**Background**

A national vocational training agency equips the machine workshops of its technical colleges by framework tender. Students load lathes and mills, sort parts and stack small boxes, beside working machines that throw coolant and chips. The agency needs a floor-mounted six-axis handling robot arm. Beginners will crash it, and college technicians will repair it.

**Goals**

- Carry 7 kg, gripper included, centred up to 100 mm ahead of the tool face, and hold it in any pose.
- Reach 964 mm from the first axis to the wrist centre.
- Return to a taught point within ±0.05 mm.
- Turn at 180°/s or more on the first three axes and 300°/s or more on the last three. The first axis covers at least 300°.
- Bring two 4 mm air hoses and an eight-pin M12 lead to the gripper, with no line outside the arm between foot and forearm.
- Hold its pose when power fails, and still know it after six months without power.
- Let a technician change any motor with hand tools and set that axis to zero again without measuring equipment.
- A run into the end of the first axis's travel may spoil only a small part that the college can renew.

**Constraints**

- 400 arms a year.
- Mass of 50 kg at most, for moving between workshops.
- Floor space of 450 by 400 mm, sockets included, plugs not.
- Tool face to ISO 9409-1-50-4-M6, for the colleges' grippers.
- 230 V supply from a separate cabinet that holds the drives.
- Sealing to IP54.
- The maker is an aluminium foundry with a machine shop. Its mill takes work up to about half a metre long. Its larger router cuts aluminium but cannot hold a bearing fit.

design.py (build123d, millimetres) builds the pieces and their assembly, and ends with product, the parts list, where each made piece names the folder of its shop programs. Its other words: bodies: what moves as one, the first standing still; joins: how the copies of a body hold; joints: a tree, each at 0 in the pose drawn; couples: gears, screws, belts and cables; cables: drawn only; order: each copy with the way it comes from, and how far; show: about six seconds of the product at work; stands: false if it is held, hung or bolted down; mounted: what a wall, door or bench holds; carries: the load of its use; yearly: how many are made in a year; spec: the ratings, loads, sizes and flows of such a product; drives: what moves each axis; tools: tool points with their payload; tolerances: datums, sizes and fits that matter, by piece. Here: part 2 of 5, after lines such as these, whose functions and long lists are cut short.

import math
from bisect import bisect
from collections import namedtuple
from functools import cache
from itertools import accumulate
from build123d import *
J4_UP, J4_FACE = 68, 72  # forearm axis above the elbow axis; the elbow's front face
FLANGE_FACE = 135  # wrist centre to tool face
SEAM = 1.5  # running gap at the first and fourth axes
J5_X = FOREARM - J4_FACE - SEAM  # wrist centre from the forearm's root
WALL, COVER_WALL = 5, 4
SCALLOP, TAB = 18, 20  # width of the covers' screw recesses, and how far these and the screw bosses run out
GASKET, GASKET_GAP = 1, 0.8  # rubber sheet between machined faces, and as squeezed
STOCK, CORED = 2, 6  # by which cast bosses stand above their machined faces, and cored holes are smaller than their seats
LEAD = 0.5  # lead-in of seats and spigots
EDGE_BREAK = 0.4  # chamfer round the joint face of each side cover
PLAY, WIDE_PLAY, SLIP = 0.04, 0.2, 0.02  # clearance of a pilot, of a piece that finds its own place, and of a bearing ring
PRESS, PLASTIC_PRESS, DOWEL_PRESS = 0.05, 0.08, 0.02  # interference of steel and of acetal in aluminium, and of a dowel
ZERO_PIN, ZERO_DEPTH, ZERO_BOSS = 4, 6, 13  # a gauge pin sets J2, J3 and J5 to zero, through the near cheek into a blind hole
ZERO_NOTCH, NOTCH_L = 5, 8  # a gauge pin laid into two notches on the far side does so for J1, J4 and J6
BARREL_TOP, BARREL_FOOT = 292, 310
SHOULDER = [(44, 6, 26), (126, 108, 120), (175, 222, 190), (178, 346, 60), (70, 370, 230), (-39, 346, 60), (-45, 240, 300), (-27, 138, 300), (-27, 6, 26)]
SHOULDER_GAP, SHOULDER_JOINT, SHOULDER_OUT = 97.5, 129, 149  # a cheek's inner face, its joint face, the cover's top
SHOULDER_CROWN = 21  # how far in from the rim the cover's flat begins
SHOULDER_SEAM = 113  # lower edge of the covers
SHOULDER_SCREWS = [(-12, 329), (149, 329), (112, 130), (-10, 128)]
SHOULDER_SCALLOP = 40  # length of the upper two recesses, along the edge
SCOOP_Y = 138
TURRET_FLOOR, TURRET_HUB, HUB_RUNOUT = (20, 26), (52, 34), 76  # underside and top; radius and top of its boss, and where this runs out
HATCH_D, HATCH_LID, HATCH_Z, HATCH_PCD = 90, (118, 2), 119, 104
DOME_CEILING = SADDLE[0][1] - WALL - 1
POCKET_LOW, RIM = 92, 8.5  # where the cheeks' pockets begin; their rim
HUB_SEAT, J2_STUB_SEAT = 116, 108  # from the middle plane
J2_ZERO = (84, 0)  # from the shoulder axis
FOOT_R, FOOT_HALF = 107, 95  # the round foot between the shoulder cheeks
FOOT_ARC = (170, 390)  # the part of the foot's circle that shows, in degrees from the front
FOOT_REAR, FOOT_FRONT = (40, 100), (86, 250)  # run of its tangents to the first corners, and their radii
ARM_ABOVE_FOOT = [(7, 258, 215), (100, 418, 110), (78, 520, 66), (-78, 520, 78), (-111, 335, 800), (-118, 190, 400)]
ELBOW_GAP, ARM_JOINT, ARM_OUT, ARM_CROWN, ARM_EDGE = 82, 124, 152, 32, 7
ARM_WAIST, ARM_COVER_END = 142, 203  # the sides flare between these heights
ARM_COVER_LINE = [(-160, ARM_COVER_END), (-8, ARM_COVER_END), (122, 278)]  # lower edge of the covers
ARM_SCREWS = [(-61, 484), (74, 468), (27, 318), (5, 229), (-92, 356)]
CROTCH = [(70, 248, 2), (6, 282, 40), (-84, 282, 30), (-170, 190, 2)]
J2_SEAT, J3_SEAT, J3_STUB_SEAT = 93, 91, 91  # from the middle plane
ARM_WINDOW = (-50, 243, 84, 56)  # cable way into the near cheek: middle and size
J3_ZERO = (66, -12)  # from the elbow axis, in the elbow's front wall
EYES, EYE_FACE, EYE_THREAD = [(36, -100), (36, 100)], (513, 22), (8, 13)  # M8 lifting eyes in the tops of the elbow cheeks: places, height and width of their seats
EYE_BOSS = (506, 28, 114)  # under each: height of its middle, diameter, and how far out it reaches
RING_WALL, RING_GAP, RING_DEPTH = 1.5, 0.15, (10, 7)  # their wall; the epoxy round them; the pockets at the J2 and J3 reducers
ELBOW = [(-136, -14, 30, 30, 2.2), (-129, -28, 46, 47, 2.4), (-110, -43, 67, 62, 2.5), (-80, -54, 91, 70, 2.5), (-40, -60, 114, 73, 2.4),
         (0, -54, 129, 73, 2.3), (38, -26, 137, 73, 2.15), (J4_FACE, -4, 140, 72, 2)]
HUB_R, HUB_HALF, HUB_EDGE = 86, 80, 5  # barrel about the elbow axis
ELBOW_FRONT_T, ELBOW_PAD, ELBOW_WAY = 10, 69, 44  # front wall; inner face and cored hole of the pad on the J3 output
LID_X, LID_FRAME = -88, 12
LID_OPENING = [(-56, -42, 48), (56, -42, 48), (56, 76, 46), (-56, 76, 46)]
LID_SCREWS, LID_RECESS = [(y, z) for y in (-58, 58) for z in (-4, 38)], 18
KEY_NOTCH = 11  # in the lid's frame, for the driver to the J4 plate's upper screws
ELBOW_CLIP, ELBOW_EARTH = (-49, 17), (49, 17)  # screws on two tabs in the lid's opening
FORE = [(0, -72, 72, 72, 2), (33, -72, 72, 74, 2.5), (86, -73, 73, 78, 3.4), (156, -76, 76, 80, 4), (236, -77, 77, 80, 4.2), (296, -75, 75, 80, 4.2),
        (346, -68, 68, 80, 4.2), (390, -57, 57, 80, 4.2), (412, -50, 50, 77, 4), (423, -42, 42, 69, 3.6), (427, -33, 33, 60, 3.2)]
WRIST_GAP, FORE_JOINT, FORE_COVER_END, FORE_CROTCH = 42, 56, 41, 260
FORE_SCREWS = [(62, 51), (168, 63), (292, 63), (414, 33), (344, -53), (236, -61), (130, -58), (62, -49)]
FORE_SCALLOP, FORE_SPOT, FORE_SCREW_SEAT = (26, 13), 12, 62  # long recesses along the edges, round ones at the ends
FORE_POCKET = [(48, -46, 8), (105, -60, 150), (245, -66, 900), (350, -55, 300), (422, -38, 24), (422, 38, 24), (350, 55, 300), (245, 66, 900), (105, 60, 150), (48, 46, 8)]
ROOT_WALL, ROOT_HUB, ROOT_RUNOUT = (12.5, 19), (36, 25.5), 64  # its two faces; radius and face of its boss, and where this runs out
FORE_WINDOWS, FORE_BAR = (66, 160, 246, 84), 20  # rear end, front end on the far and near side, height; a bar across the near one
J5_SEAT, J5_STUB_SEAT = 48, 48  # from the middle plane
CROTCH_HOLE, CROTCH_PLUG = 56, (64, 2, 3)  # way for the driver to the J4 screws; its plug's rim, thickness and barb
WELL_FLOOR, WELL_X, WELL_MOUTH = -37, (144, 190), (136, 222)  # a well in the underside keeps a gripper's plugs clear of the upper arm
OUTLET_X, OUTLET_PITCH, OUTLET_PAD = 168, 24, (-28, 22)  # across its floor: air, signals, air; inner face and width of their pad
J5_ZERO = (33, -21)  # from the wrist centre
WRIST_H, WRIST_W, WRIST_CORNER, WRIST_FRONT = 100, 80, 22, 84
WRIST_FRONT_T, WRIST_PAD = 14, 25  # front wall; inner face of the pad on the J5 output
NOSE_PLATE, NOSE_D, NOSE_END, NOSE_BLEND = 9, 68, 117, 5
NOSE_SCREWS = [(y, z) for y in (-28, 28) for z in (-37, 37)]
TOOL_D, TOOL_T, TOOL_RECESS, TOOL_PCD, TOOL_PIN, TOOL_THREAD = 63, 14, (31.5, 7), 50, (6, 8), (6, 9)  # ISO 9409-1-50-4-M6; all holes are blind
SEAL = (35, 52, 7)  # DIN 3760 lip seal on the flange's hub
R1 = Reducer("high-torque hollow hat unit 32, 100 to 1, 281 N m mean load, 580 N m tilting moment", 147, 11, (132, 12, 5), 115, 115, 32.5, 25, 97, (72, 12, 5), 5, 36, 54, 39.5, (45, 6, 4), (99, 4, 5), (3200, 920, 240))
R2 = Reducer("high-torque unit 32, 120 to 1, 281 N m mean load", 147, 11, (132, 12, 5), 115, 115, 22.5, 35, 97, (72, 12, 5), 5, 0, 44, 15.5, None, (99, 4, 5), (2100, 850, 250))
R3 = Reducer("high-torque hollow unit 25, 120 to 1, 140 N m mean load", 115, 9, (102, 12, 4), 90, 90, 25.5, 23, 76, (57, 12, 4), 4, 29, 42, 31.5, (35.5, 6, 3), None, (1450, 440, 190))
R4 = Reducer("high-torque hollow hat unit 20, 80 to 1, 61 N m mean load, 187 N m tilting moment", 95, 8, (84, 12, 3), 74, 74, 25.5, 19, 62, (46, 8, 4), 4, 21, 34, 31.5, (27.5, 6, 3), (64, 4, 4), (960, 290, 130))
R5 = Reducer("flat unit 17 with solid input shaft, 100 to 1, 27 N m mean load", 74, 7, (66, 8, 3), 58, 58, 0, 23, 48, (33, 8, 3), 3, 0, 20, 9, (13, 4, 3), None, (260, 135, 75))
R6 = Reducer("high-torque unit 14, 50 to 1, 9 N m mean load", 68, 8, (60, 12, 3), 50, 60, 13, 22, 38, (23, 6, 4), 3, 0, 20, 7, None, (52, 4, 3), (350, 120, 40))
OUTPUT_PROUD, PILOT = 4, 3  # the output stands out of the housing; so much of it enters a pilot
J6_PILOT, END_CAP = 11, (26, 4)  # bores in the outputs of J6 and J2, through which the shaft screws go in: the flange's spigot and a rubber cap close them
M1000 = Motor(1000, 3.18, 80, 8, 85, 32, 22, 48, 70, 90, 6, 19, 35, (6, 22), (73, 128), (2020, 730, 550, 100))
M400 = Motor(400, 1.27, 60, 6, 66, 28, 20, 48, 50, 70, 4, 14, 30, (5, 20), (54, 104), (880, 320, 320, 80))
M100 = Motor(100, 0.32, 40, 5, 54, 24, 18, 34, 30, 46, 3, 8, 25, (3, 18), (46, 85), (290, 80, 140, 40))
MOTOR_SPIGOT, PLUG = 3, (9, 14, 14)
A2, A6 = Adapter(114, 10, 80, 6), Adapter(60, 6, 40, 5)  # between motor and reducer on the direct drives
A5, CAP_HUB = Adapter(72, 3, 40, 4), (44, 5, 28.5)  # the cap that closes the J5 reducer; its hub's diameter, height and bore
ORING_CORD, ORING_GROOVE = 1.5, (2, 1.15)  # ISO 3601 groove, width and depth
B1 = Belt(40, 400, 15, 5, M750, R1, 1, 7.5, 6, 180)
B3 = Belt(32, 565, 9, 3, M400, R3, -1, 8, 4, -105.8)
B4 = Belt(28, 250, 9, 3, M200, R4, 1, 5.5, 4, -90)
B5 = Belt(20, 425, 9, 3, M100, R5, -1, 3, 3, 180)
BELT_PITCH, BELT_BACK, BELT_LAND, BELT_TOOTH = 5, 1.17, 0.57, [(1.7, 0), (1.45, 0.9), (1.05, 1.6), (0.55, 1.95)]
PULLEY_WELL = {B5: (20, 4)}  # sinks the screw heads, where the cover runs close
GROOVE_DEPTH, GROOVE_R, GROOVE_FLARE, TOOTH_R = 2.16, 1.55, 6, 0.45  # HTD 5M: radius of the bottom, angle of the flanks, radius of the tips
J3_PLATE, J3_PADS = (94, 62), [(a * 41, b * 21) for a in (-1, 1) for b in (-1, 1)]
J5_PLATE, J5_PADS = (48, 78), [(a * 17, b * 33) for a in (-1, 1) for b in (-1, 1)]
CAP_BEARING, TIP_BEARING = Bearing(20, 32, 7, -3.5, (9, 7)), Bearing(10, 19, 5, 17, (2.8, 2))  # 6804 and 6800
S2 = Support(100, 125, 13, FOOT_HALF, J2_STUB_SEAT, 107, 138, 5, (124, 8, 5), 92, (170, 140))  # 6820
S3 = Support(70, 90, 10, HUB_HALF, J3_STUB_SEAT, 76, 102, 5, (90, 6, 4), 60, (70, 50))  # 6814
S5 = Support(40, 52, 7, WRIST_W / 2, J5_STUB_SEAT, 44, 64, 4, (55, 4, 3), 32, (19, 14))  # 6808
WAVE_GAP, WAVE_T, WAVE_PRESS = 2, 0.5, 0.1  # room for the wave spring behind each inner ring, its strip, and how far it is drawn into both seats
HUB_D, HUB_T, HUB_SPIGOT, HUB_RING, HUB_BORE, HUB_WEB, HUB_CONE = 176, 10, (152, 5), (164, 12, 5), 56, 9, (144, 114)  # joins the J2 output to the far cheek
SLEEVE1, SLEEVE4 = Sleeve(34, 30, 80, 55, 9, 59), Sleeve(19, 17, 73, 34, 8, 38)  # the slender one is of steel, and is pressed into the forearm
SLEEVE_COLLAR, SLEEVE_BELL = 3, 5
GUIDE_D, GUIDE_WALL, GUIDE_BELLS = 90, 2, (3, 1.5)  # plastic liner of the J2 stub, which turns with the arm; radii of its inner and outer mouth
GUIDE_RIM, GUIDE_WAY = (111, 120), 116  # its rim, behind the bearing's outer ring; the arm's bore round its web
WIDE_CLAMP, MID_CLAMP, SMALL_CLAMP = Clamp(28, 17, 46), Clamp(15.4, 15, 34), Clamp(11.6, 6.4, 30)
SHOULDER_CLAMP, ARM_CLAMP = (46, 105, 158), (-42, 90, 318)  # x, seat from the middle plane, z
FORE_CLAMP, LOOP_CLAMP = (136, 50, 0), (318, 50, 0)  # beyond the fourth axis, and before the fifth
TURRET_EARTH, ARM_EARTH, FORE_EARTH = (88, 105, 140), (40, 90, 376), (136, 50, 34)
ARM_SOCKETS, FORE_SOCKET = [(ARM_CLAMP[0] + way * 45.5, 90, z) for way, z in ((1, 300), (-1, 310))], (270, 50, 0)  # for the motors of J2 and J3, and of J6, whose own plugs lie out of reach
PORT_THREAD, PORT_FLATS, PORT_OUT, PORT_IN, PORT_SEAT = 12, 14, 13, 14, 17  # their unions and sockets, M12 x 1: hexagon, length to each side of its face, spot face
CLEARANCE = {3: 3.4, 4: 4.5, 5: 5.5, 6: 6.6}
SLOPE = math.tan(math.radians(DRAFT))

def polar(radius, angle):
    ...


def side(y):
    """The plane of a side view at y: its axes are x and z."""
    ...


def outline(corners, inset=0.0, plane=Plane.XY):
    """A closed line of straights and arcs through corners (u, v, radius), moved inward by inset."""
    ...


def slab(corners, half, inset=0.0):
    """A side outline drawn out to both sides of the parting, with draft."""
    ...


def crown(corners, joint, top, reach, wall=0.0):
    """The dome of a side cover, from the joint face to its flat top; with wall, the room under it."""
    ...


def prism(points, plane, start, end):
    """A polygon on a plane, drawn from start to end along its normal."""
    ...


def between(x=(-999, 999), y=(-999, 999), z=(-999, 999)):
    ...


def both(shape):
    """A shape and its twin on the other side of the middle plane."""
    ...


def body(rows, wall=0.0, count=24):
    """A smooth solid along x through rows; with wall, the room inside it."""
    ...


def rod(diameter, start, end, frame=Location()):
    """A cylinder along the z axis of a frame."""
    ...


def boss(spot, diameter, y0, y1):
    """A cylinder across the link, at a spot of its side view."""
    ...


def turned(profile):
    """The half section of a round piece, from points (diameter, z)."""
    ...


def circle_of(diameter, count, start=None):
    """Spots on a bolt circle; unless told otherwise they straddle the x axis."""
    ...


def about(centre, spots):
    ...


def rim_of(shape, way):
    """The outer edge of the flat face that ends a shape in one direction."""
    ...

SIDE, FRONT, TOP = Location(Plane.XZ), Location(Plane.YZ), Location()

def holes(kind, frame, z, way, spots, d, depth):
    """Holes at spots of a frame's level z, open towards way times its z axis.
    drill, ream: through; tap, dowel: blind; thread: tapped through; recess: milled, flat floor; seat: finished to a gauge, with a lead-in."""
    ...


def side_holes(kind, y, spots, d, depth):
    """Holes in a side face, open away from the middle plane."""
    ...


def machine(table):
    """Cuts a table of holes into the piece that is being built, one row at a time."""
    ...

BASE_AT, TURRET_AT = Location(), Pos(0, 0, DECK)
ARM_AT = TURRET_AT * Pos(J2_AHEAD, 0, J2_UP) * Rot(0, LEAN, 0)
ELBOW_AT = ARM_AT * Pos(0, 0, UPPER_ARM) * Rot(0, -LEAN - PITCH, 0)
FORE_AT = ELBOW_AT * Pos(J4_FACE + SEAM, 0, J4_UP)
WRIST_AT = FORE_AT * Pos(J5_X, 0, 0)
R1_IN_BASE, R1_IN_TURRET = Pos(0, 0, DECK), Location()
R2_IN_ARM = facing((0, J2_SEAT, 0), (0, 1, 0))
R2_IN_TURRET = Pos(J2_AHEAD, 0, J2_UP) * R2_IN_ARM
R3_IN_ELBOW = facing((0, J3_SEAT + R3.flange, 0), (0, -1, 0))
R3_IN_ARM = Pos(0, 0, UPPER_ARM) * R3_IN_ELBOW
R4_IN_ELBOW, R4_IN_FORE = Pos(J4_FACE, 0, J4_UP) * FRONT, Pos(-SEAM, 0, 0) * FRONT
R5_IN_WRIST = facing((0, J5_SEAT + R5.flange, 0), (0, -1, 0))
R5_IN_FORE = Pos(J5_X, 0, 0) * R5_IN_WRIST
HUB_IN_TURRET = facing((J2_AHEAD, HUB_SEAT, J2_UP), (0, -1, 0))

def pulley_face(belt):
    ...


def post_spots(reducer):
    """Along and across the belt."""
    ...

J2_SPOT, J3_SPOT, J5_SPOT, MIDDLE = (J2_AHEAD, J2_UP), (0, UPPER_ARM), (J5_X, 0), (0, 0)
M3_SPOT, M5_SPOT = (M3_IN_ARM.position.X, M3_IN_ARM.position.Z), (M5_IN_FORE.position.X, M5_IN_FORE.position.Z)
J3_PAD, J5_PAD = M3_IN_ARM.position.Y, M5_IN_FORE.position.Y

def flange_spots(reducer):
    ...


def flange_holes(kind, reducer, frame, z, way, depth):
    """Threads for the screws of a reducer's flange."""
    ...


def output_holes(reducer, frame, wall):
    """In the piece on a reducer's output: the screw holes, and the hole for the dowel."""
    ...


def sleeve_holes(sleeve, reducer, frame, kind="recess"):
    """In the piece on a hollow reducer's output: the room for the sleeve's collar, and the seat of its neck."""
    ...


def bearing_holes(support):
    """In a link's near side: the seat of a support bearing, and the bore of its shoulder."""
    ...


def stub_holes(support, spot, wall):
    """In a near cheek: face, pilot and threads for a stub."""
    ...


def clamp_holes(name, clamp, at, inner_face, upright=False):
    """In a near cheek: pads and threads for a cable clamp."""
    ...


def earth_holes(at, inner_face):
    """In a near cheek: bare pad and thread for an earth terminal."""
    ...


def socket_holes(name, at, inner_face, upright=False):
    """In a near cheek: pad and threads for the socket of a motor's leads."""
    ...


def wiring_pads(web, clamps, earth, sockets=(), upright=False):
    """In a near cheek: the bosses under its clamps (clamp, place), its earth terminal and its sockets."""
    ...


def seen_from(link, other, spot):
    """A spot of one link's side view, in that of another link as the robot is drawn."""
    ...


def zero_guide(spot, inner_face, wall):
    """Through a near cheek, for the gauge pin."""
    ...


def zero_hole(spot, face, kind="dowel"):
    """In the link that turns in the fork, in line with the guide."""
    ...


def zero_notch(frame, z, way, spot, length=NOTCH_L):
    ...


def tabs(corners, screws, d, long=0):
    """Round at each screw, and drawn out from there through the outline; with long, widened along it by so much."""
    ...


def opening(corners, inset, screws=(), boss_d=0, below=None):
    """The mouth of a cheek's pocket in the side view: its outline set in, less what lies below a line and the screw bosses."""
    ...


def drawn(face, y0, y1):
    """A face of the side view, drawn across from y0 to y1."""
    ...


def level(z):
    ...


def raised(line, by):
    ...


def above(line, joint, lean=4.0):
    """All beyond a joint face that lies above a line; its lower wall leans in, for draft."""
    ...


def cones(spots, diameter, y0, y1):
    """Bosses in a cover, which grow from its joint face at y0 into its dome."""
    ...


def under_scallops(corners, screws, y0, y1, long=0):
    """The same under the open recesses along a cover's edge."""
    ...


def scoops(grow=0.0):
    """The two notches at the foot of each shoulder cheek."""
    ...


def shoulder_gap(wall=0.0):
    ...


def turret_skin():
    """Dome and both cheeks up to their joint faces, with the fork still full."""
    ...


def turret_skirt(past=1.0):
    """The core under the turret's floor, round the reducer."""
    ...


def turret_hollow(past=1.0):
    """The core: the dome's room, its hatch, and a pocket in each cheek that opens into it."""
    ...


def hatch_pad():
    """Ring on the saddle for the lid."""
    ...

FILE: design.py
TURRET_HOLES = {
    "clearance": holes("recess", TOP, TURRET_FLOOR[0], -1, [MIDDLE], R1.front + 5, R1.out_z - PILOT - TURRET_FLOOR[0]),
    "pilot": holes("seat", TOP, R1.out_z - PILOT, -1, [MIDDLE], R1.out_d + PLAY, PILOT),
    **sleeve_holes(SLEEVE1, R1, R1_IN_TURRET),
    "screw face": holes("recess", TOP, TURRET_HUB[1] + STOCK, 1, [MIDDLE], R1.out_ring[0] + 12, STOCK),
    **output_holes(R1, R1_IN_TURRET, TURRET_HUB[1] - R1.out_z),
    "hatch screws": holes("thread", TOP, HATCH_Z, 1, circle_of(HATCH_PCD, 4), 4, HATCH_Z - DOME_CEILING),
    "hub face": side_holes("recess", HUB_SEAT + STOCK, [J2_SPOT], HUB_D + 4, STOCK),
    "hub pilot": side_holes("seat", HUB_SEAT, [J2_SPOT], HUB_SPIGOT[0], HUB_SEAT - SHOULDER_GAP),
    "hub screws": side_holes("tap", HUB_SEAT, about(J2_SPOT, circle_of(*HUB_RING[:2])), HUB_RING[2], 11.5),
    **stub_holes(S2, J2_SPOT, S2.seat - SHOULDER_GAP),
    **clamp_holes("clamp", WIDE_CLAMP, SHOULDER_CLAMP, SHOULDER_GAP),
    **earth_holes(TURRET_EARTH, SHOULDER_GAP),
    **zero_notch(TOP, SEAM, -1, (0, BARREL_TOP / 2 + LEAD)),
    **zero_guide(seen_from(ARM_AT, TURRET_AT, J2_ZERO), SHOULDER_GAP, WALL + 0.5),
    "far cover": side_holes("tap", SHOULDER_JOINT, SHOULDER_SCREWS, 4, 10),
    "near cover": side_holes("tap", -SHOULDER_JOINT, SHOULDER_SCREWS, 4, 10),
}


def make_turret():
    with BuildPart() as turret:
        add(turret_skin())
        add(shoulder_gap(), mode=Mode.SUBTRACT)
        add(hatch_pad())
        add([turret_hollow(), turret_skirt()], mode=Mode.SUBTRACT)
        machine(TURRET_HOLES)
    return turret.part


SHOULDER_SCREW_SEAT, ARM_SCREW_SEAT = SHOULDER_JOINT + 4.2, ARM_JOINT + 7.2
SHOULDER_COVER_HOLES = {"recesses": side_holes("recess", SCOOP_Y, SHOULDER_SCREWS[2:], 8, SCOOP_Y - SHOULDER_SCREW_SEAT),
                        "screws": side_holes("drill", SHOULDER_SCREW_SEAT, SHOULDER_SCREWS, CLEARANCE[4], SHOULDER_SCREW_SEAT - SHOULDER_JOINT)}


def shoulder_scallops():
    return tabs(SHOULDER, SHOULDER_SCREWS[:2], SCALLOP, SHOULDER_SCALLOP - SCALLOP)


@cache
def shoulder_cover_skin():
    with BuildPart() as skin:
        add(crown(SHOULDER, SHOULDER_JOINT, SHOULDER_OUT, SHOULDER_CROWN))
        add(above(level(SHOULDER_SEAM + GASKET_GAP), SHOULDER_JOINT, 1.5), mode=Mode.INTERSECT)
        add(scoops(), mode=Mode.SUBTRACT)
    return skin.part


@cache
def shoulder_cover_hollow():
    with BuildPart() as room:
        add(crown(SHOULDER, SHOULDER_JOINT, SHOULDER_OUT, SHOULDER_CROWN, COVER_WALL))
        add(above(level(SHOULDER_SEAM + GASKET_GAP + COVER_WALL), SHOULDER_JOINT), mode=Mode.INTERSECT)
        add([*scoops(COVER_WALL), *under_scallops(SHOULDER, SHOULDER_SCREWS[:2], SHOULDER_JOINT - 1, SHOULDER_OUT, SHOULDER_SCALLOP - SCALLOP)], mode=Mode.SUBTRACT)
        add(cones(SHOULDER_SCREWS[2:], 20, SHOULDER_JOINT - 1, SCOOP_Y), mode=Mode.SUBTRACT)
    return room.part


@cache
def make_far_shoulder_cover():
    with BuildPart() as cover:
        add(shoulder_cover_skin())
        chamfer(rim_of(cover.part, (0, -1, 0)).edges(), EDGE_BREAK)
        add(shoulder_cover_hollow(), mode=Mode.SUBTRACT)
        extrude(side(SHOULDER_SCREW_SEAT) * shoulder_scallops(), amount=SHOULDER_OUT - SHOULDER_JOINT, dir=(0, 1, 0), mode=Mode.SUBTRACT)
        machine(SHOULDER_COVER_HOLES)
    return cover.part


def make_near_shoulder_cover():
    with BuildPart() as cover:
        add(mirror(make_far_shoulder_cover(), Plane.XZ, mode=Mode.PRIVATE))
    return cover.part


# ======== Upper arm and its covers


def foot_corner(angle, run, radius):
    """A corner that lies run along the tangent of the arm's foot at angle."""
    (x, z), (dx, dz) = polar(FOOT_R, angle), polar(run, angle + 90)
    return x + dx, z + dz, radius


FOOT_STEP = (FOOT_ARC[1] - FOOT_ARC[0]) / 3
ARM = [foot_corner(FOOT_ARC[0], -FOOT_REAR[0], FOOT_REAR[1]),
       *(foot_corner(FOOT_ARC[0] + k * FOOT_STEP, FOOT_R * math.tan(math.radians(FOOT_STEP / 2)), FOOT_R) for k in range(3)),
       foot_corner(FOOT_ARC[1], *FOOT_FRONT), *ARM_ABOVE_FOOT]


def arm_front(wall=0.0):
    """The upper arm seen from the front: narrow at the foot, flaring to the elbow cheeks."""
    wide = ARM_JOINT + ARM_EDGE + 3
    half = [(FOOT_HALF, -150, 2), (FOOT_HALF, ARM_WAIST, 100), (wide, ARM_COVER_END + 20, 40), (wide, 600, 2)]
    return Solid.extrude(Face(outline(half + [(-y, z, r) for y, z, r in reversed(half)], wall, Plane.YZ.offset(-200))), (400, 0, 0))


def elbow_gap(wall=0.0):
    return slab([*reversed(CROTCH), (120, CROTCH[0][1], 2), (120, 545, 2), (CROTCH[-1][0], 545, 2)], ELBOW_GAP + wall, -wall)


@cache
def arm_skin():
    """The upper arm up to its joint faces, with the fork still full."""
    with BuildPart() as skin:
        add(slab(ARM, ARM_JOINT + 20))
        add(arm_front(), mode=Mode.INTERSECT)
        fillet([e for e in skin.edges() if min(abs(v.Y) for v in e.vertices()) > ELBOW_GAP and not (e.length > 90 and e.bounding_box().size.Z < 0.01)], ARM_EDGE)
        add(between(y=(-ARM_JOINT, ARM_JOINT)), mode=Mode.INTERSECT)
    return skin.part


def arm_mouth():
    return opening(ARM, RIM, ARM_SCREWS, 20, raised(ARM_COVER_LINE, WALL + 1))


@cache
def arm_hollow(past=1.0):
    """The core: the arm's room from foot to crotch, and a pocket in each cheek with a window into it."""
    web, (x, z), frame = ELBOW_GAP + WALL, M3_SPOT, M400.frame + 5
    with BuildPart() as room:
        add(slab(ARM, ARM_JOINT, WALL))
        add(arm_front(WALL), mode=Mode.INTERSECT)
        add([elbow_gap(WALL), *both(between(y=(ELBOW_GAP, 200), z=(ARM_COVER_END, 600)))], mode=Mode.SUBTRACT)
        add([boss(MIDDLE, R2.od + 2, J2_SEAT - 12, FOOT_HALF), boss(MIDDLE, S2.od + 14, S2.width + 6 - FOOT_HALF, -FOOT_HALF),
             boss(J2_ZERO, ZERO_BOSS, 2 * ZERO_DEPTH - FOOT_HALF, -FOOT_HALF)], mode=Mode.SUBTRACT)
        add(both(drawn(arm_mouth(), web, ARM_JOINT + past)))
        add([boss(J3_SPOT, R3.od + 2, web, J3_SEAT + STOCK), boss(J3_SPOT, S3.flange_d + 1, -web, -S3.seat - STOCK)], mode=Mode.SUBTRACT)
        add([boss(spot, 13, web, J3_PAD + STOCK) for spot in about(M3_SPOT, J3_PADS)], mode=Mode.SUBTRACT)
        add(wiring_pads(web, [(WIDE_CLAMP, ARM_CLAMP)], ARM_EARTH, ARM_SOCKETS), mode=Mode.SUBTRACT)
        add(both(boss((EYES[0][0], EYE_BOSS[0]), EYE_BOSS[1], web, EYE_BOSS[2])), mode=Mode.SUBTRACT)
        with BuildSketch(side(ELBOW_GAP - 1)):  # window for the J3 motor and its plugs
            with Locations(M3_SPOT):
                RectangleRounded(frame, frame - 2, 5)
            with Locations((x - frame / 2, z)):
                RectangleRounded(2 * PLUG[0] + 4, PLUG[1] + 8, 4)
        extrude(amount=-WALL - 2)
        with BuildSketch(side(1 - ELBOW_GAP)):
            with Locations(ARM_WINDOW[:2]):
                RectangleRounded(*ARM_WINDOW[2:], 12)
        extrude(amount=WALL + 2)
        add([boss(MIDDLE, R2.rear - CORED, 0, FOOT_HALF + past), boss(MIDDLE, S2.od - 2 * CORED, 0, -FOOT_HALF - past),
             boss(J3_SPOT, R3.front - CORED, ELBOW_GAP - 1, ARM_JOINT), boss(J3_SPOT, S3.shoulder - CORED, 1 - ELBOW_GAP, -ARM_JOINT)])
        add(boss(MIDDLE, ring_od(BEARING_RING) - CORED, BEARING_RING.depth - STOCK - FOOT_HALF, -FOOT_HALF - past))  # stepped like the pocket, so that its boss freezes with the wall
    return room.part


Ring = namedtuple("Ring", "bore depth")
J2_RING, J3_RING, BEARING_RING = Ring(R2.rear + PLAY, RING_DEPTH[0]), Ring(R3.front + PLAY, RING_DEPTH[1]), Ring(S2.od + SLIP, S2.width + 1)


def ring_od(ring):
    return round(ring.bore + 2 * RING_WALL)


def ring_pocket(ring, y, spot):
    return side_holes("recess", y, [spot], ring_od(ring) + 2 * RING_GAP, ring.depth)


ARM_HOLES = {
    "J2 face": side_holes("recess", FOOT_HALF, [MIDDLE], R2.od + 2, FOOT_HALF - J2_SEAT),
    "J2 way": side_holes("recess", J2_SEAT, [MIDDLE], R2.rear + 1, 12),
    "J2 ring": ring_pocket(J2_RING, J2_SEAT, MIDDLE),
    "J2 screws": flange_holes("thread", R2, R2_IN_ARM, 0, 1, 12),
    "guide way": side_holes("recess", -FOOT_HALF, [MIDDLE], GUIDE_WAY, S2.width + 6),
    "guide": side_holes("seat", BEARING_RING.depth - FOOT_HALF, [MIDDLE], GUIDE_RIM[1], GUIDE_WALL),
    "bearing ring": ring_pocket(BEARING_RING, -FOOT_HALF, MIDDLE),
    "J3 face": side_holes("recess", J3_SEAT + STOCK, [J3_SPOT], R3.od + 3, STOCK),
    "J3 way": side_holes("recess", J3_SEAT, [J3_SPOT], R3.front + 1, J3_SEAT - ELBOW_GAP),
    "J3 ring": ring_pocket(J3_RING, J3_SEAT, J3_SPOT),
    "J3 screws": flange_holes("thread", R3, R3_IN_ARM, R3.flange, -1, J3_SEAT - ELBOW_GAP),
    "motor pads": side_holes("recess", J3_PAD + STOCK, about(M3_SPOT, J3_PADS), 14, STOCK),
    "motor screws": side_holes("tap", J3_PAD, about(M3_SPOT, J3_PADS), 4, 10),
    **stub_holes(S3, J3_SPOT, S3.seat - ELBOW_GAP),
    **clamp_holes("clamp", WIDE_CLAMP, ARM_CLAMP, ELBOW_GAP),
    **earth_holes(ARM_EARTH, ELBOW_GAP),
    **socket_holes("J2 socket", ARM_SOCKETS[0], ELBOW_GAP, True),
    **socket_holes("J3 socket", ARM_SOCKETS[1], ELBOW_GAP, True),
    "eye faces": holes("recess", TOP, EYE_FACE[0] + 6, 1, EYES, EYE_FACE[1], 6),
    "eye threads": holes("tap", TOP, EYE_FACE[0], 1, EYES, *EYE_THREAD),
    **zero_hole(J2_ZERO, FOOT_HALF, "recess"),
    **zero_guide(seen_from(ELBOW_AT, ARM_AT, J3_ZERO), ELBOW_GAP, WALL),
    "far cover": side_holes("tap", ARM_JOINT, ARM_SCREWS, 4, 10),
    "near cover": side_holes("tap", -ARM_JOINT, ARM_SCREWS, 4, 10),
}


def make_upper_arm():
    with BuildPart() as arm:
        add(arm_skin())
        add(elbow_gap(), mode=Mode.SUBTRACT)
        add(arm_hollow(), mode=Mode.SUBTRACT)
        machine(ARM_HOLES)
    return arm.part


ARM_COVER_HOLES = {"screws": side_holes("drill", ARM_SCREW_SEAT, ARM_SCREWS, CLEARANCE[4], ARM_SCREW_SEAT - ARM_JOINT)}


@cache
def arm_cover_skin():
    with BuildPart() as skin:
        add(crown(ARM, ARM_JOINT, ARM_OUT, ARM_CROWN))
        add(above(ARM_COVER_LINE, ARM_JOINT), mode=Mode.INTERSECT)
    return skin.part


@cache
def arm_cover_hollow():
    with BuildPart() as room:
        add(crown(ARM, ARM_JOINT, ARM_OUT, ARM_CROWN, COVER_WALL))
        add(above(raised(ARM_COVER_LINE, COVER_WALL + 0.5), ARM_JOINT), mode=Mode.INTERSECT)
        add(under_scallops(ARM, ARM_SCREWS, ARM_JOINT - 1, ARM_OUT), mode=Mode.SUBTRACT)
    return room.part


@cache
def make_far_arm_cover():
    with BuildPart() as cover:
        add(arm_cover_skin())
        chamfer(rim_of(cover.part, (0, -1, 0)).edges(), EDGE_BREAK)
        add(arm_cover_hollow(), mode=Mode.SUBTRACT)
        extrude(side(ARM_SCREW_SEAT) * tabs(ARM, ARM_SCREWS, SCALLOP), amount=ARM_OUT - ARM_JOINT, dir=(0, 1, 0), mode=Mode.SUBTRACT)
        machine(ARM_COVER_HOLES)
    return cover.part


def make_near_arm_cover():
    with BuildPart() as cover:
        add(mirror(make_far_arm_cover(), Plane.XZ, mode=Mode.PRIVATE))
    return cover.part


# ======== Elbow housing and its lid


def hub(wall=0.0):
    """The barrel about the elbow axis; with wall, the room inside it."""
    radius, half = HUB_R - wall, HUB_HALF - wall
    with BuildPart() as barrel:
        with BuildSketch() as section:
            Polygon((0, -half), (radius - half * SLOPE, -half), (radius, 0), (radius - half * SLOPE, half), (0, half), align=None)
            fillet(section.vertices().group_by(Axis.X)[1], HUB_EDGE)
        revolve(axis=Axis.Y)
    return barrel.part


@cache
def elbow_skin(start, end):
    """Housing and lid have one skin, which is cut across."""
    with BuildPart() as skin:
        add(hub())
        add(body(ELBOW))
        for x, keep in ((start, Keep.TOP), (end, Keep.BOTTOM)):
            split(bisect_by=Plane.YZ.offset(x), keep=keep)
    return skin.part


KEY_SPOTS = [(across, J4_UP - along) for along, across in post_spots(R4)[:2]]


def lid_mouth(lugs=()):
    """The opening under the lid, with its notches for the driver; lugs stand in it."""
    with BuildSketch() as mouth:
        add(opening(LID_OPENING, 0, (*LID_SCREWS, *lugs), 14))
        with Locations(*KEY_SPOTS):
            Circle(KEY_NOTCH / 2)
    return mouth.sketch.face()


@cache
def elbow_hollow(past=1.0):
    """The core: open at the rear, at the front and on both sides."""
    with BuildPart() as room:
        add(hub(WALL))
        add(body(ELBOW, WALL))
        add(between(x=(LID_X + LID_FRAME, J4_FACE - ELBOW_FRONT_T)), mode=Mode.INTERSECT)
        add([boss(MIDDLE, R3.out_d + 16, ELBOW_PAD - STOCK, HUB_HALF), boss(MIDDLE, S3.od + 14, S3.width + 6 - HUB_HALF, -HUB_HALF)], mode=Mode.SUBTRACT)
        add(Solid.extrude(Plane.YZ.offset(LID_X - past) * lid_mouth((ELBOW_CLIP, ELBOW_EARTH)), (past + LID_FRAME + 4, 0, 0)))
        add([boss(MIDDLE, ELBOW_WAY, 0, HUB_HALF + past), boss(MIDDLE, S3.od - 2 * CORED, 0, -HUB_HALF - past), rod(R4.rear - CORED, -ELBOW_FRONT_T - 1, past, R4_IN_ELBOW)])
        add(boss(MIDDLE, S3.od - CORED, S3.width + 1 - STOCK - HUB_HALF, -HUB_HALF - past))  # stepped like the bearing's seat, so that its boss freezes with the wall
    return room.part


ELBOW_HOLES = {
    "J3 pilot": side_holes("seat", HUB_HALF, [MIDDLE], R3.out_d + PLAY, PILOT),
    **bearing_holes(S3),
    "screw face": holes("recess", SIDE, STOCK - ELBOW_PAD, 1, [MIDDLE], R3.out_ring[0] + 10, STOCK),
    **output_holes(R3, R3_IN_ELBOW, HUB_HALF - PILOT - ELBOW_PAD),
    "J4 reducer": holes("seat", R4_IN_ELBOW, 0, 1, [MIDDLE], R4.rear + PLAY, ELBOW_FRONT_T),
    "J4 screws": flange_holes("thread", R4, R4_IN_ELBOW, 0, 1, ELBOW_FRONT_T),
    "lid screws": holes("tap", FRONT, LID_X, -1, LID_SCREWS, 4, 7.5),
    "clip screw": holes("thread", FRONT, LID_X, -1, [ELBOW_CLIP], 5, LID_FRAME),
    "earth screw": holes("thread", FRONT, LID_X, -1, [ELBOW_EARTH], 4, LID_FRAME),
    **zero_hole(J3_ZERO, HUB_HALF),
    **zero_notch(R4_IN_ELBOW, 0, 1, (FORE[0][3], 0)),
}


def make_elbow_housing():
    with BuildPart() as elbow:
        add(elbow_skin(LID_X, J4_FACE))
        add(elbow_hollow(), mode=Mode.SUBTRACT)
        machine(ELBOW_HOLES)
    return elbow.part


LID_SCREW_SEAT = 6
LID_HOLES = {"recesses": holes("recess", FRONT, LID_X - 45, -1, LID_SCREWS, LID_RECESS, 45 - LID_SCREW_SEAT),
             "screws": holes("drill", FRONT, LID_X - LID_SCREW_SEAT, -1, LID_SCREWS, CLEARANCE[4], LID_SCREW_SEAT)}


def lid_skin():
    return elbow_skin(ELBOW[0][0] - 1, LID_X)


@cache
def lid_hollow():
    with BuildPart() as room:
        add(body(ELBOW, WALL))
        add(between(x=(ELBOW[0][0] + WALL + 1, LID_X)), mode=Mode.INTERSECT)
        add([Solid.make_cone(LID_RECESS / 2 + 3.5, LID_RECESS / 2 + 6, 60, Plane((LID_X + 2, y, z), z_dir=(-1, 0, 0))) for y, z in LID_SCREWS], mode=Mode.SUBTRACT)
    return room.part


def make_elbow_lid():
    with BuildPart() as lid:
        add(lid_skin())
        add(lid_hollow(), mode=Mode.SUBTRACT)
        machine(LID_HOLES)
    return lid.part


# ======== Forearm and its covers, which are one piece: half a turn about the fourth axis takes one to the other

FORE_SCREWS_FAR = [(x, -z) for x, z in FORE_SCREWS]


@cache
def fore_body(wall=0.0):
    return body(FORE, wall, count=30)

def wrist_gap(wall=0.0):
    return slab([(FORE_CROTCH, -96, 2), (445, -96, 2), (445, 96, 2), (FORE_CROTCH, 96, 2)], WRIST_GAP + wall, -wall)


OUTLETS = [(OUTLET_X, k * OUTLET_PITCH) for k in (-1, 0, 1)]


def outlet_well(wall=0.0):
    """Between the forearm's webs, open downward; with wall, the metal round it too."""
    return slab([(WELL_MOUTH[0], -96, 2), (WELL_MOUTH[1], -96, 2), (WELL_X[1], WELL_FLOOR, 8), (WELL_X[0], WELL_FLOOR, 8)], WRIST_GAP + wall, -wall)


@cache
def fore_skin():
    """The forearm up to its joint faces, with the fork still full."""
    with BuildPart() as skin:
        add(fore_body())
        add(both(between(x=(FORE_COVER_END, 500), y=(FORE_JOINT, 100))), mode=Mode.SUBTRACT)
    return skin.part


def fore_skirt(past=1.0):
    """The core in the forearm's root, round the reducer."""
    wide = 2 * (FORE[0][3] - WALL - 1)
    return FRONT * Solid.revolve(turned([(0, -past), (wide, -past), (wide, ROOT_WALL[0] - 3), (wide - 6, ROOT_WALL[0]), (0, ROOT_WALL[0])]), 360, Axis.Z)


def fore_mouth(screws=tuple(FORE_SCREWS)):
    return opening(FORE_POCKET, 0, screws, 14)


@cache
def fore_hollow(past=1.0):
    """The core: the forearm's room, a pocket along each side with windows into it, and the hole in the crotch."""
    web, (rear, far_end, near_end, high), frame = WRIST_GAP + WALL, FORE_WINDOWS, M100.frame + 4
    with BuildPart() as room:
        add(fore_body(WALL))
        add(between(x=(ROOT_WALL[1], FORE_CROTCH - WALL)), mode=Mode.INTERSECT)
        for x, y in ((FORE_COVER_END - WALL - 1, FORE_JOINT - WALL), (FORE_POCKET[0][0] - WALL, WRIST_GAP)):  # the wall steps in twice: behind the cover, and behind the pocket
            add(both(between(x=(x, 500), y=(y, 100))), mode=Mode.SUBTRACT)
        revolve(FRONT * turned([(0, ROOT_WALL[1]), (2 * ROOT_RUNOUT, ROOT_WALL[1]), (2 * ROOT_HUB[0], ROOT_HUB[1] + STOCK), (0, ROOT_HUB[1] + STOCK)]), Axis.X, mode=Mode.SUBTRACT)
        add([drawn(fore_mouth(FORE_SCREWS_FAR), web, FORE_JOINT + past), drawn(fore_mouth(), -web, -FORE_JOINT - past)])
        add([boss(J5_SPOT, R5.od + 1, web, J5_SEAT + STOCK), boss(J5_SPOT, S5.flange_d + 1, -web, -S5.seat - STOCK)], mode=Mode.SUBTRACT)
        add([boss(spot, 12, web, J5_PAD + STOCK) for spot in about(M5_SPOT, J5_PADS)], mode=Mode.SUBTRACT)
        add(wiring_pads(web, [(MID_CLAMP, FORE_CLAMP), (SMALL_CLAMP, LOOP_CLAMP)], FORE_EARTH, [FORE_SOCKET], True), mode=Mode.SUBTRACT)
        with BuildSketch(side(WRIST_GAP - 1)):
            with Locations(((rear + far_end) / 2, 0)):
                RectangleRounded(far_end - rear, high, 20)
            with Locations(M5_SPOT):  # window for the J5 motor and its plugs
                RectangleRounded(frame, frame, 4)
            with Locations((M5_SPOT[0] - frame / 2, 0)):
                RectangleRounded(2 * PLUG[0] + 4, PLUG[1] + 6, 4)
        extrude(amount=-WALL - 2)
        with BuildSketch(side(1 - WRIST_GAP)):
            with Locations(((rear + near_end) / 2, 0)):
                RectangleRounded(near_end - rear, high, 20)
            with Locations(FORE_CLAMP[::2]):
                Rectangle(FORE_BAR, high, mode=Mode.SUBTRACT)
        extrude(amount=WALL + 2)
        add(outlet_well(WALL), mode=Mode.SUBTRACT)
        with BuildSketch(Plane.XY.offset(OUTLET_PAD[0])):
            with Locations(OUTLETS[1]):
                SlotCenterToCenter(2 * OUTLET_PITCH, OUTLET_PAD[1], rotation=90)
        extrude(amount=WELL_FLOOR - OUTLET_PAD[0], mode=Mode.SUBTRACT)
        add([boss(J5_SPOT, R5.front - CORED, WRIST_GAP - 1, FORE_JOINT), boss(J5_SPOT, S5.shoulder - CORED, 1 - WRIST_GAP, -FORE_JOINT),
             rod(CROTCH_HOLE, FORE_CROTCH - WALL - 1, FORE_CROTCH + 3, FRONT), rod(SLEEVE4.seat_d - CORED, ROOT_WALL[0] - past, ROOT_HUB[1] + 2 * STOCK, FRONT)])
    return room.part


FORE_HOLES = {
    "clearance": holes("recess", R4_IN_FORE, ROOT_WALL[0] + SEAM, -1, [MIDDLE], R4.front + 6, R4.out_z - PILOT - ROOT_WALL[0] - SEAM),
    "pilot": holes("seat", R4_IN_FORE, R4.out_z - PILOT, -1, [MIDDLE], R4.out_d + PLAY, PILOT),
    **sleeve_holes(SLEEVE4, R4, R4_IN_FORE, "seat"),
    "screw face": holes("recess", FRONT, ROOT_HUB[1] + STOCK, 1, [MIDDLE], R4.out_ring[0] + 8, STOCK),
    **output_holes(R4, R4_IN_FORE, ROOT_HUB[1] + SEAM - R4.out_z),
    "J5 face": side_holes("recess", J5_SEAT + STOCK, [J5_SPOT], R5.od + 2, STOCK),
    "J5 reducer": side_holes("seat", J5_SEAT, [J5_SPOT], R5.front + PLAY, J5_SEAT - WRIST_GAP),
    "J5 screws": flange_holes("thread", R5, R5_IN_FORE, R5.flange, -1, J5_SEAT - WRIST_GAP),
    "motor pads": side_holes("recess", J5_PAD + STOCK, about(M5_SPOT, J5_PADS), 14, STOCK),
    "motor screws": side_holes("thread", J5_PAD, about(M5_SPOT, J5_PADS), 4, J5_PAD - WRIST_GAP),
    **stub_holes(S5, J5_SPOT, S5.seat - WRIST_GAP),
    **clamp_holes("clamp", MID_CLAMP, FORE_CLAMP, WRIST_GAP, True),
    **clamp_holes("loop clamp", SMALL_CLAMP, LOOP_CLAMP, WRIST_GAP, True),
    **earth_holes(FORE_EARTH, WRIST_GAP),
    **socket_holes("J6 socket", FORE_SOCKET, WRIST_GAP),
    "outlet faces": holes("recess", TOP, WELL_FLOOR - STOCK, -1, OUTLETS, PORT_SEAT, 2 * STOCK),
    "outlets": holes("thread", TOP, WELL_FLOOR + STOCK, -1, OUTLETS, PORT_THREAD, OUTLET_PAD[0] - WELL_FLOOR - STOCK),
    **zero_notch(FRONT, 0, -1, (FORE[0][3], 0)),
    **zero_guide(seen_from(WRIST_AT, FORE_AT, J5_ZERO), WRIST_GAP, WALL),
    "far cover": side_holes("tap", FORE_JOINT, FORE_SCREWS_FAR, 4, 8),
    "near cover": side_holes("tap", -FORE_JOINT, FORE_SCREWS, 4, 8),
}


def make_forearm():
    with BuildPart() as forearm:
        add(fore_skin())
        add([wrist_gap(), outlet_well()], mode=Mode.SUBTRACT)
        add([fore_hollow(), fore_skirt()], mode=Mode.SUBTRACT)
        machine(FORE_HOLES)
    return forearm.part


FORE_ENDS = [(x, z) for x, z in FORE_SCREWS_FAR if not 100 < x < J5_X]
FORE_EDGES = [spot for spot in FORE_SCREWS_FAR if spot not in FORE_ENDS]
FORE_OUT, FORE_COVER_JOINT = max(row[3] for row in FORE), FORE_JOINT + GASKET_GAP
FORE_COVER_HOLES = {"recesses": side_holes("recess", FORE_OUT, FORE_ENDS, FORE_SPOT, FORE_OUT - FORE_SCREW_SEAT),
                    "screws": side_holes("drill", FORE_SCREW_SEAT, FORE_SCREWS_FAR, CLEARANCE[4], FORE_SCREW_SEAT - FORE_JOINT)}


@cache
def fore_cover_skin():
    """The far cover. Its joint face lies one gasket out from the forearm's, so that both share one skin."""
    with BuildPart() as skin:
        add(fore_body())
        add(prism([(FORE_COVER_END + 0.5, FORE_COVER_JOINT), (500, FORE_COVER_JOINT), (500, 100), (FORE_COVER_END + 2, 100)], Plane.XY, -100, 100), mode=Mode.INTERSECT)
    return skin.part


@cache
def fore_cover_hollow():
    long, wide = FORE_SCALLOP[0] / 2 + 3.5, FORE_SCALLOP[1] / 2 + 3.5
    with BuildPart() as room:
        add(Solid.make_loft([outline(FORE_POCKET, 2 * SLOPE * rise, side(FORE_COVER_JOINT + rise)) for rise in (0, 30)], ruled=True))
        add(fore_body(COVER_WALL), mode=Mode.INTERSECT)
        add(cones(FORE_ENDS, FORE_SPOT + 6, FORE_JOINT - 1, FORE_OUT), mode=Mode.SUBTRACT)
        for x, z in FORE_EDGES:
            pad = [(x - long, z - wide, wide - 2), (x + long, z - wide, wide - 2), (x + long, z + wide, wide - 2), (x - long, z + wide, wide - 2)]
            add(Solid.make_loft([outline(pad, -2 * SLOPE * rise, side(FORE_JOINT - 1 + rise)) for rise in (0, 30)], ruled=True), mode=Mode.SUBTRACT)
    return room.part


@cache
def make_forearm_cover():
    with BuildPart() as cover:
        add(fore_cover_skin())
        chamfer(rim_of(cover.part, (0, -1, 0)).edges(), EDGE_BREAK)
        add(fore_cover_hollow(), mode=Mode.SUBTRACT)
        with BuildSketch(side(FORE_SCREW_SEAT)):
            with Locations(*FORE_EDGES):
                SlotOverall(*FORE_SCALLOP)
        extrude(amount=FORE_SCREW_SEAT - FORE_OUT, mode=Mode.SUBTRACT)
        machine(FORE_COVER_HOLES)
    return cover.part


# ======== Wrist body

WRIST = [(-WRIST_H / 2, -WRIST_H / 2, WRIST_H / 2), (150, -WRIST_H / 2, 30), (150, WRIST_H / 2, 30), (-WRIST_H / 2, WRIST_H / 2, WRIST_H / 2)]


def wrist_block(front, wall=0.0):
    """Round about the fifth axis at the rear, square with rounded edges ahead; with wall, the room inside."""
    with BuildPart() as block:
        add(slab(WRIST, WRIST_W / 2 - wall, wall))
        fillet([e for face in block.faces().filter_by(Plane.XZ) for e in face.edges()], WRIST_CORNER - wall)
        split(bisect_by=Plane.YZ.offset(front), keep=Keep.BOTTOM)
    return block.part


@cache
def wrist_hollow(past=1.0):
    """The core: open at the front and on the near side."""
    with BuildPart() as room:
        add(wrist_block(WRIST_FRONT - WRIST_FRONT_T, WALL - 0.5))
        add([boss(MIDDLE, R5.front + 12, WRIST_PAD - STOCK, WRIST_W), boss(MIDDLE, S5.od + 12, S5.width + 3 - WRIST_W / 2, -WRIST_W),
             boss(J5_ZERO, ZERO_BOSS, 2 * ZERO_DEPTH - WRIST_W / 2, -WRIST_W)], mode=Mode.SUBTRACT)
        add([boss(MIDDLE, S5.od - 1.5 * CORED, 0, -WRIST_W / 2 - past), rod(R6.od - CORED, WRIST_FRONT - WRIST_FRONT_T - 1, WRIST_FRONT + past, FRONT)])
    return room.part


J5_OUTPUT = J5_SEAT + R5.flange - R5.out_z
WRIST_HOLES = {
    "clearance": side_holes("recess", WRIST_W / 2, [MIDDLE], R5.front + 3, WRIST_W / 2 - J5_OUTPUT - PILOT),
    "pilot": side_holes("seat", J5_OUTPUT + PILOT, [MIDDLE], R5.out_d + PLAY, PILOT),
    **bearing_holes(S5),
    "screw face": holes("recess", SIDE, STOCK - WRIST_PAD, 1, [MIDDLE], R5.out_ring[0] + 8, STOCK),
    **output_holes(R5, R5_IN_WRIST, J5_OUTPUT - WRIST_PAD),
    "J6 reducer": holes("seat", FRONT, WRIST_FRONT, 1, [MIDDLE], R6.od + PLAY, WRIST_FRONT_T),
    "nose screws": holes("tap", FRONT, WRIST_FRONT, 1, NOSE_SCREWS, 4, 9.5),
    **zero_hole(J5_ZERO, WRIST_W / 2),
}


def make_wrist_body():
    with BuildPart() as wrist:
        add(wrist_block(WRIST_FRONT))
        add(wrist_hollow(), mode=Mode.SUBTRACT)
        machine(WRIST_HOLES)
    return wrist.part


# ======== Turned pieces. Each profile runs anticlockwise from the lower end of the bore.


def round_piece(profile, table=None, bells=()):
    """Bells are mouths of its bore that are rounded for cables: diameter, z and radius."""
    with BuildPart() as piece:
        revolve(turned(profile), Axis.Z)
        for d, z, radius in bells:
            fillet([e for e in piece.edges().filter_by(GeomType.CIRCLE) if abs(2 * e.radius - d) + abs(e.arc_center.Z - z) < 1e-3], radius)
        machine(table or {})
    return piece.part


def stub_reach(support):
    """From the stub's flange to its bearing."""
    return support.seat - support.face + 1


def stub_profile(support):
    """The pilot is loose, so that the stub takes its place from the bearing before its screws are drawn; the inner ring floats on the seat."""
    pilot, seat, way, back = support.shoulder - WIDE_PLAY, support.d - SLIP, support.way, -support.flange_t
    shoulder, tip = stub_reach(support) - WAVE_GAP, stub_reach(support) + support.width + 1
    return [(way + 3, back), (support.flange_d - 1, back), (support.flange_d, back + LEAD), (support.flange_d, 0), (pilot, 0), (pilot, shoulder - 0.3), (pilot - 0.6, shoulder),
            (seat, shoulder), (seat, tip - 1), (seat - 0.8, tip), (way + 3, tip), (way, tip - 1.5), (way, back + 1.5)]


def stub_table(support):
    pcd, count, thread = support.ring
    return {"screws": holes("drill", TOP, -support.flange_t, -1, circle_of(pcd, count), CLEARANCE[thread], support.flange_t)}


def make_j2_stub():
    return round_piece(stub_profile(S2), stub_table(S2))


def make_j3_stub():
    return round_piece(stub_profile(S3), stub_table(S3))


def make_j5_stub():
    return round_piece(stub_profile(S5), stub_table(S5))


def ring_profile(ring):
    """z = 0 lies on the pocket's floor."""
    od, top = ring_od(ring), ring.depth - LEAD
    return [(ring.bore, 0), (od, 0), (od, top), (ring.bore + 2 * LEAD, top), (ring.bore, top - LEAD)]


def make_j2_seat_ring():
    return round_piece(ring_profile(J2_RING))


def make_j3_seat_ring():
    return round_piece(ring_profile(J3_RING))


def make_bearing_seat_ring():
    return round_piece(ring_profile(BEARING_RING))


GUIDE_BORE, GUIDE_ENDS = GUIDE_D - 2 * GUIDE_WALL, (2 * GUIDE_WALL, -BEARING_RING.depth)  # z = 0 lies on the bearing's inner end, and z points into the arm
GUIDE_PROFILE = [(GUIDE_BORE, GUIDE_ENDS[1]), (GUIDE_D, GUIDE_ENDS[1]), (GUIDE_D, 0), (GUIDE_RIM[1] + PLASTIC_PRESS, 0), (GUIDE_RIM[1] + PLASTIC_PRESS, GUIDE_WALL - 0.3),
                 (GUIDE_RIM[1] - LEAD, GUIDE_WALL), (GUIDE_WAY - LEAD, GUIDE_WALL), (GUIDE_WAY - LEAD, GUIDE_ENDS[0]), (GUIDE_BORE, GUIDE_ENDS[0])]


def make_j2_guide():
    with BuildPart() as guide:
        add(round_piece(GUIDE_PROFILE, bells=[(GUIDE_BORE, z, radius) for z, radius in zip(GUIDE_ENDS, GUIDE_BELLS)]))
        with BuildSketch():  # room for the stub's tip and the bearing's inner ring
            Circle(GUIDE_RIM[0] / 2)
            Circle(GUIDE_D / 2, mode=Mode.SUBTRACT)
        extrude(amount=GUIDE_WALL, mode=Mode.SUBTRACT)
    return guide.part


HUB_FLOOR = HUB_SEAT - J2_SEAT - R2.out_z
HUB_BACK = HUB_FLOOR - HUB_WEB
HUB_PROFILE = [(HUB_BORE, HUB_BACK), (HUB_CONE[1], HUB_BACK), (HUB_CONE[0], -HUB_T), (HUB_D - 2, -HUB_T), (HUB_D, 1 - HUB_T), (HUB_D, 0), (HUB_SPIGOT[0] - WIDE_PLAY, 0),
               (HUB_SPIGOT[0] - WIDE_PLAY, HUB_SPIGOT[1] - LEAD), (HUB_SPIGOT[0] - 1, HUB_SPIGOT[1]), (R2.front + 5, HUB_SPIGOT[1]), (R2.front + 5, HUB_FLOOR + PILOT), (R2.out_d + 1, HUB_FLOOR + PILOT),
               (R2.out_d + PLAY, HUB_FLOOR + PILOT - LEAD), (R2.out_d + PLAY, HUB_FLOOR), (HUB_BORE, HUB_FLOOR)]
HUB_HOLES = {**output_holes(R2, HUB_IN_TURRET.inverse() * R2_IN_TURRET, HUB_WEB), "screws": holes("drill", TOP, 0, 1, circle_of(*HUB_RING[:2]), CLEARANCE[HUB_RING[2]], HUB_T)}


def make_j2_hub():
    return round_piece(HUB_PROFILE, HUB_HOLES)


def adapter_outside(adapter):
    """Rim, and spigot with its groove."""
    spigot, (wide, deep) = adapter.spigot_d - PLAY, ORING_GROOVE
    groove = (adapter.spigot_l - wide) / 2
    return [(adapter.d - 1, -adapter.t), (adapter.d, LEAD - adapter.t), (adapter.d, 0), (spigot, 0), (spigot, groove), (adapter.spigot_d - 2 * deep, groove),
            (adapter.spigot_d - 2 * deep, groove + wide), (spigot, groove + wide), (spigot, adapter.spigot_l - LEAD), (spigot - 1, adapter.spigot_l)]


def adapter_profile(adapter, motor):
    bore = motor.pilot + PLAY
    return [(bore + 1, -adapter.t), *adapter_outside(adapter), (bore, adapter.spigot_l), (bore, LEAD - adapter.t)]


def adapter_table(adapter, motor, reducer):
    pcd, count, thread = reducer.rear_ring
    return {"reducer screws": holes("drill", TOP, -adapter.t, -1, circle_of(pcd, count, 0), CLEARANCE[thread], adapter.t),
            "motor screws": holes("thread", TOP, -adapter.t, -1, circle_of(motor.pcd, 4), motor.screw, adapter.t)}


def make_j2_adapter():
    return round_piece(adapter_profile(A2, M1000), adapter_table(A2, M1000, R2))


def make_j6_adapter():
    return round_piece(adapter_profile(A6, M100), adapter_table(A6, M100, R6))


CAP_SEAT = CAP_BEARING.od + SLIP
CAP_PROFILE = [(CAP_HUB[2], -CAP_HUB[1]), (CAP_HUB[0] - 1, -CAP_HUB[1]), (CAP_HUB[0], LEAD - CAP_HUB[1]), (CAP_HUB[0], -A5.t), *adapter_outside(A5),
               (CAP_SEAT + 2 * LEAD, A5.spigot_l), (CAP_SEAT, A5.spigot_l - LEAD), (CAP_SEAT, CAP_BEARING.z), (CAP_HUB[2], CAP_BEARING.z)]
CAP_HOLES = {"screws": holes("drill", TOP, -A5.t, -1, flange_spots(R5), CLEARANCE[R5.ring[2]], A5.t)}


def make_j5_cap():
    return round_piece(CAP_PROFILE, CAP_HOLES)


NOSE_L, NOSE_CORNERS, NOSE_SCREW_SEAT = NOSE_END - WRIST_FRONT, 114, 4
J6_ZERO = ((NOSE_D + TOOL_D) / 4, 0)
NOSE_PROFILE = [(R6.front + 1, 0), (NOSE_CORNERS, 0), (NOSE_CORNERS, 2), (NOSE_CORNERS - 24, NOSE_PLATE), (NOSE_D + 2 * NOSE_BLEND, NOSE_PLATE), (NOSE_D, NOSE_PLATE + NOSE_BLEND), (NOSE_D, NOSE_L - LEAD),
                (NOSE_D - 1, NOSE_L), (SEAL[1] + 0.6, NOSE_L), (SEAL[1], NOSE_L - 0.8), (SEAL[1], NOSE_L - SEAL[2] - LEAD), (R6.front + PLAY, NOSE_L - SEAL[2] - LEAD), (R6.front + PLAY, LEAD)]
NOSE_HOLES = {"recesses": holes("recess", TOP, NOSE_PLATE, 1, NOSE_SCREWS, 8, NOSE_PLATE - NOSE_SCREW_SEAT),
              "corner screws": holes("drill", TOP, NOSE_SCREW_SEAT, 1, NOSE_SCREWS, CLEARANCE[4], NOSE_SCREW_SEAT),
              "ring screws": holes("drill", TOP, NOSE_L, 1, circle_of(*R6.ring[:2]), CLEARANCE[R6.ring[2]], NOSE_L),
              **zero_notch(TOP, NOSE_L, 1, J6_ZERO, NOTCH_L / 2)}


def make_nose_housing():
    with BuildPart() as nose:
        revolve(turned(NOSE_PROFILE), Axis.Z)
        with BuildSketch():
            RectangleRounded(WRIST_W, WRIST_H, WRIST_CORNER)
        extrude(amount=NOSE_L, mode=Mode.INTERSECT)
        machine(NOSE_HOLES)
    return nose.part


TOOL_BACK, TOOL_SCREW_SEAT = WRIST_FRONT - R6.flange + R6.out_z - FLANGE_FACE, -12
TOOL_PROFILE = [(0, TOOL_BACK - PILOT), (J6_PILOT - 1, TOOL_BACK - PILOT), (J6_PILOT - PLAY / 2, TOOL_BACK - PILOT + LEAD), (J6_PILOT - PLAY / 2, TOOL_BACK), (SEAL[0] - 1.6, TOOL_BACK), (SEAL[0], TOOL_BACK + 2),
                (SEAL[0], -TOOL_T), (TOOL_D - 1, -TOOL_T), (TOOL_D, LEAD - TOOL_T), (TOOL_D, -1), (TOOL_D - 2, 0), (TOOL_RECESS[0] + 1, 0), (TOOL_RECESS[0], -LEAD), (TOOL_RECESS[0], -TOOL_RECESS[1]), (0, -TOOL_RECESS[1])]
TOOL_HOLES = {"tool screws": holes("tap", TOP, 0, 1, circle_of(TOOL_PCD, 4), *TOOL_THREAD),
              "tool pin": holes("dowel", TOP, 0, 1, [(0, TOOL_PCD / 2)], *TOOL_PIN),
              **zero_notch(TOP, -TOOL_T, -1, J6_ZERO, NOTCH_L / 2),
              "recesses": holes("recess", TOP, -TOOL_RECESS[1], 1, circle_of(*R6.out_ring[:2]), 7.5, -TOOL_RECESS[1] - TOOL_SCREW_SEAT),
              "screws": holes("drill", TOP, TOOL_SCREW_SEAT, 1, circle_of(*R6.out_ring[:2]), CLEARANCE[4], TOOL_SCREW_SEAT - TOOL_BACK),
              "dowel": holes("dowel", TOP, TOOL_BACK, -1, [(R6.out_ring[0] / 2, 0)], R6.dowel - DOWEL_PRESS, R6.dowel)}


def make_tool_flange():
    return round_piece(TOOL_PROFILE, TOOL_HOLES)


def pulley_od(belt):
    return belt.teeth * BELT_PITCH / math.pi - 2 * BELT_LAND


@cache
def pulley_teeth(belt):
    """The section of a pulley, with a groove on the x axis."""
    radius, flare = pulley_od(belt) / 2, math.radians(GROOVE_FLARE)
    with BuildSketch() as groove:
        Circle(GROOVE_R)
        root = (-GROOVE_R * math.sin(flare), GROOVE_R * math.cos(flare))
        mouth = (root[0] + 2 * math.cos(flare), root[1] + 2 * math.sin(flare))
        Polygon((root[0], -root[1]), (mouth[0], -mouth[1]), mouth, root, align=None)
    with BuildSketch() as section:
        Circle(radius)
        with PolarLocations(radius - GROOVE_DEPTH + GROOVE_R, belt.teeth):
            add(groove.sketch, mode=Mode.SUBTRACT)
        fillet([v for v in section.vertices() if math.hypot(v.X, v.Y) > radius - 0.01], TOOTH_R)
    return section.sketch


def pulley_grooves(belt):
    with BuildSketch() as grooves:
        Circle(pulley_od(belt) / 2 + 1)
        add(pulley_teeth(belt), mode=Mode.SUBTRACT)
    return grooves.sketch


def pulley_web(belt):
    return pulley_face(belt) - belt.seat - PULLEY_WELL.get(belt, (0, 0))[1]


def pulley_profile(belt):
    """z = 0 lies on the reducer's input end."""
    od, seat, low, top = pulley_od(belt), belt.reducer.in_d + PLAY, -belt.seat, pulley_face(belt) - belt.seat
    bore, web = belt.reducer.bore or 6, pulley_web(belt)
    well = [(PULLEY_WELL[belt][0] + 0.6, top), (PULLEY_WELL[belt][0], top - 0.3), (PULLEY_WELL[belt][0], web)] if belt in PULLEY_WELL else []
    return [(seat + 0.6, low), (od - 0.6, low), (od, low + 0.3), (od, top - 0.3), (od - 0.6, top), *well, (bore, web), (bore, 0), (seat, 0), (seat, low + 0.3)]


def pulley_table(belt):
    pcd, count, thread = belt.reducer.in_ring
    return {"screws": holes("drill", TOP, pulley_web(belt), 1, circle_of(pcd, count), CLEARANCE[thread] - 0.2, pulley_web(belt))}


def reducer_pulley(belt):
    with BuildPart() as pulley:
        revolve(turned(pulley_profile(belt)), Axis.Z)
        extrude(pulley_grooves(belt), amount=pulley_face(belt), both=True, mode=Mode.SUBTRACT)
        machine(pulley_table(belt))
    return pulley.part


def make_j1_reducer_pulley():
    return reducer_pulley(B1)


def make_j3_reducer_pulley():
    return reducer_pulley(B3)


def make_j4_reducer_pulley():
    return reducer_pulley(B4)


def make_j5_reducer_pulley():
    return reducer_pulley(B5)


def sleeve_head(sleeve, neck, low):
    """Collar and neck; z = 0 lies on the reducer's output."""
    collar, high, top = sleeve.collar_d - 0.5, low + SLEEVE_COLLAR - WIDE_PLAY, sleeve.seat_l
    return [(sleeve.d, low), (collar, low), (collar, high), (neck, high), (neck, top - 1), (neck - 1, top)]


SLEEVE1_PROFILE = [(SLEEVE1.bore + 1.4, -SLEEVE1.length), (SLEEVE1.d, -SLEEVE1.length), *sleeve_head(SLEEVE1, SLEEVE1.seat_d - WIDE_PLAY, 0),
                   (SLEEVE1.bore + 4, SLEEVE1.seat_l), (SLEEVE1.bore, SLEEVE1.seat_l - 2), (SLEEVE1.bore, 0.7 - SLEEVE1.length)]
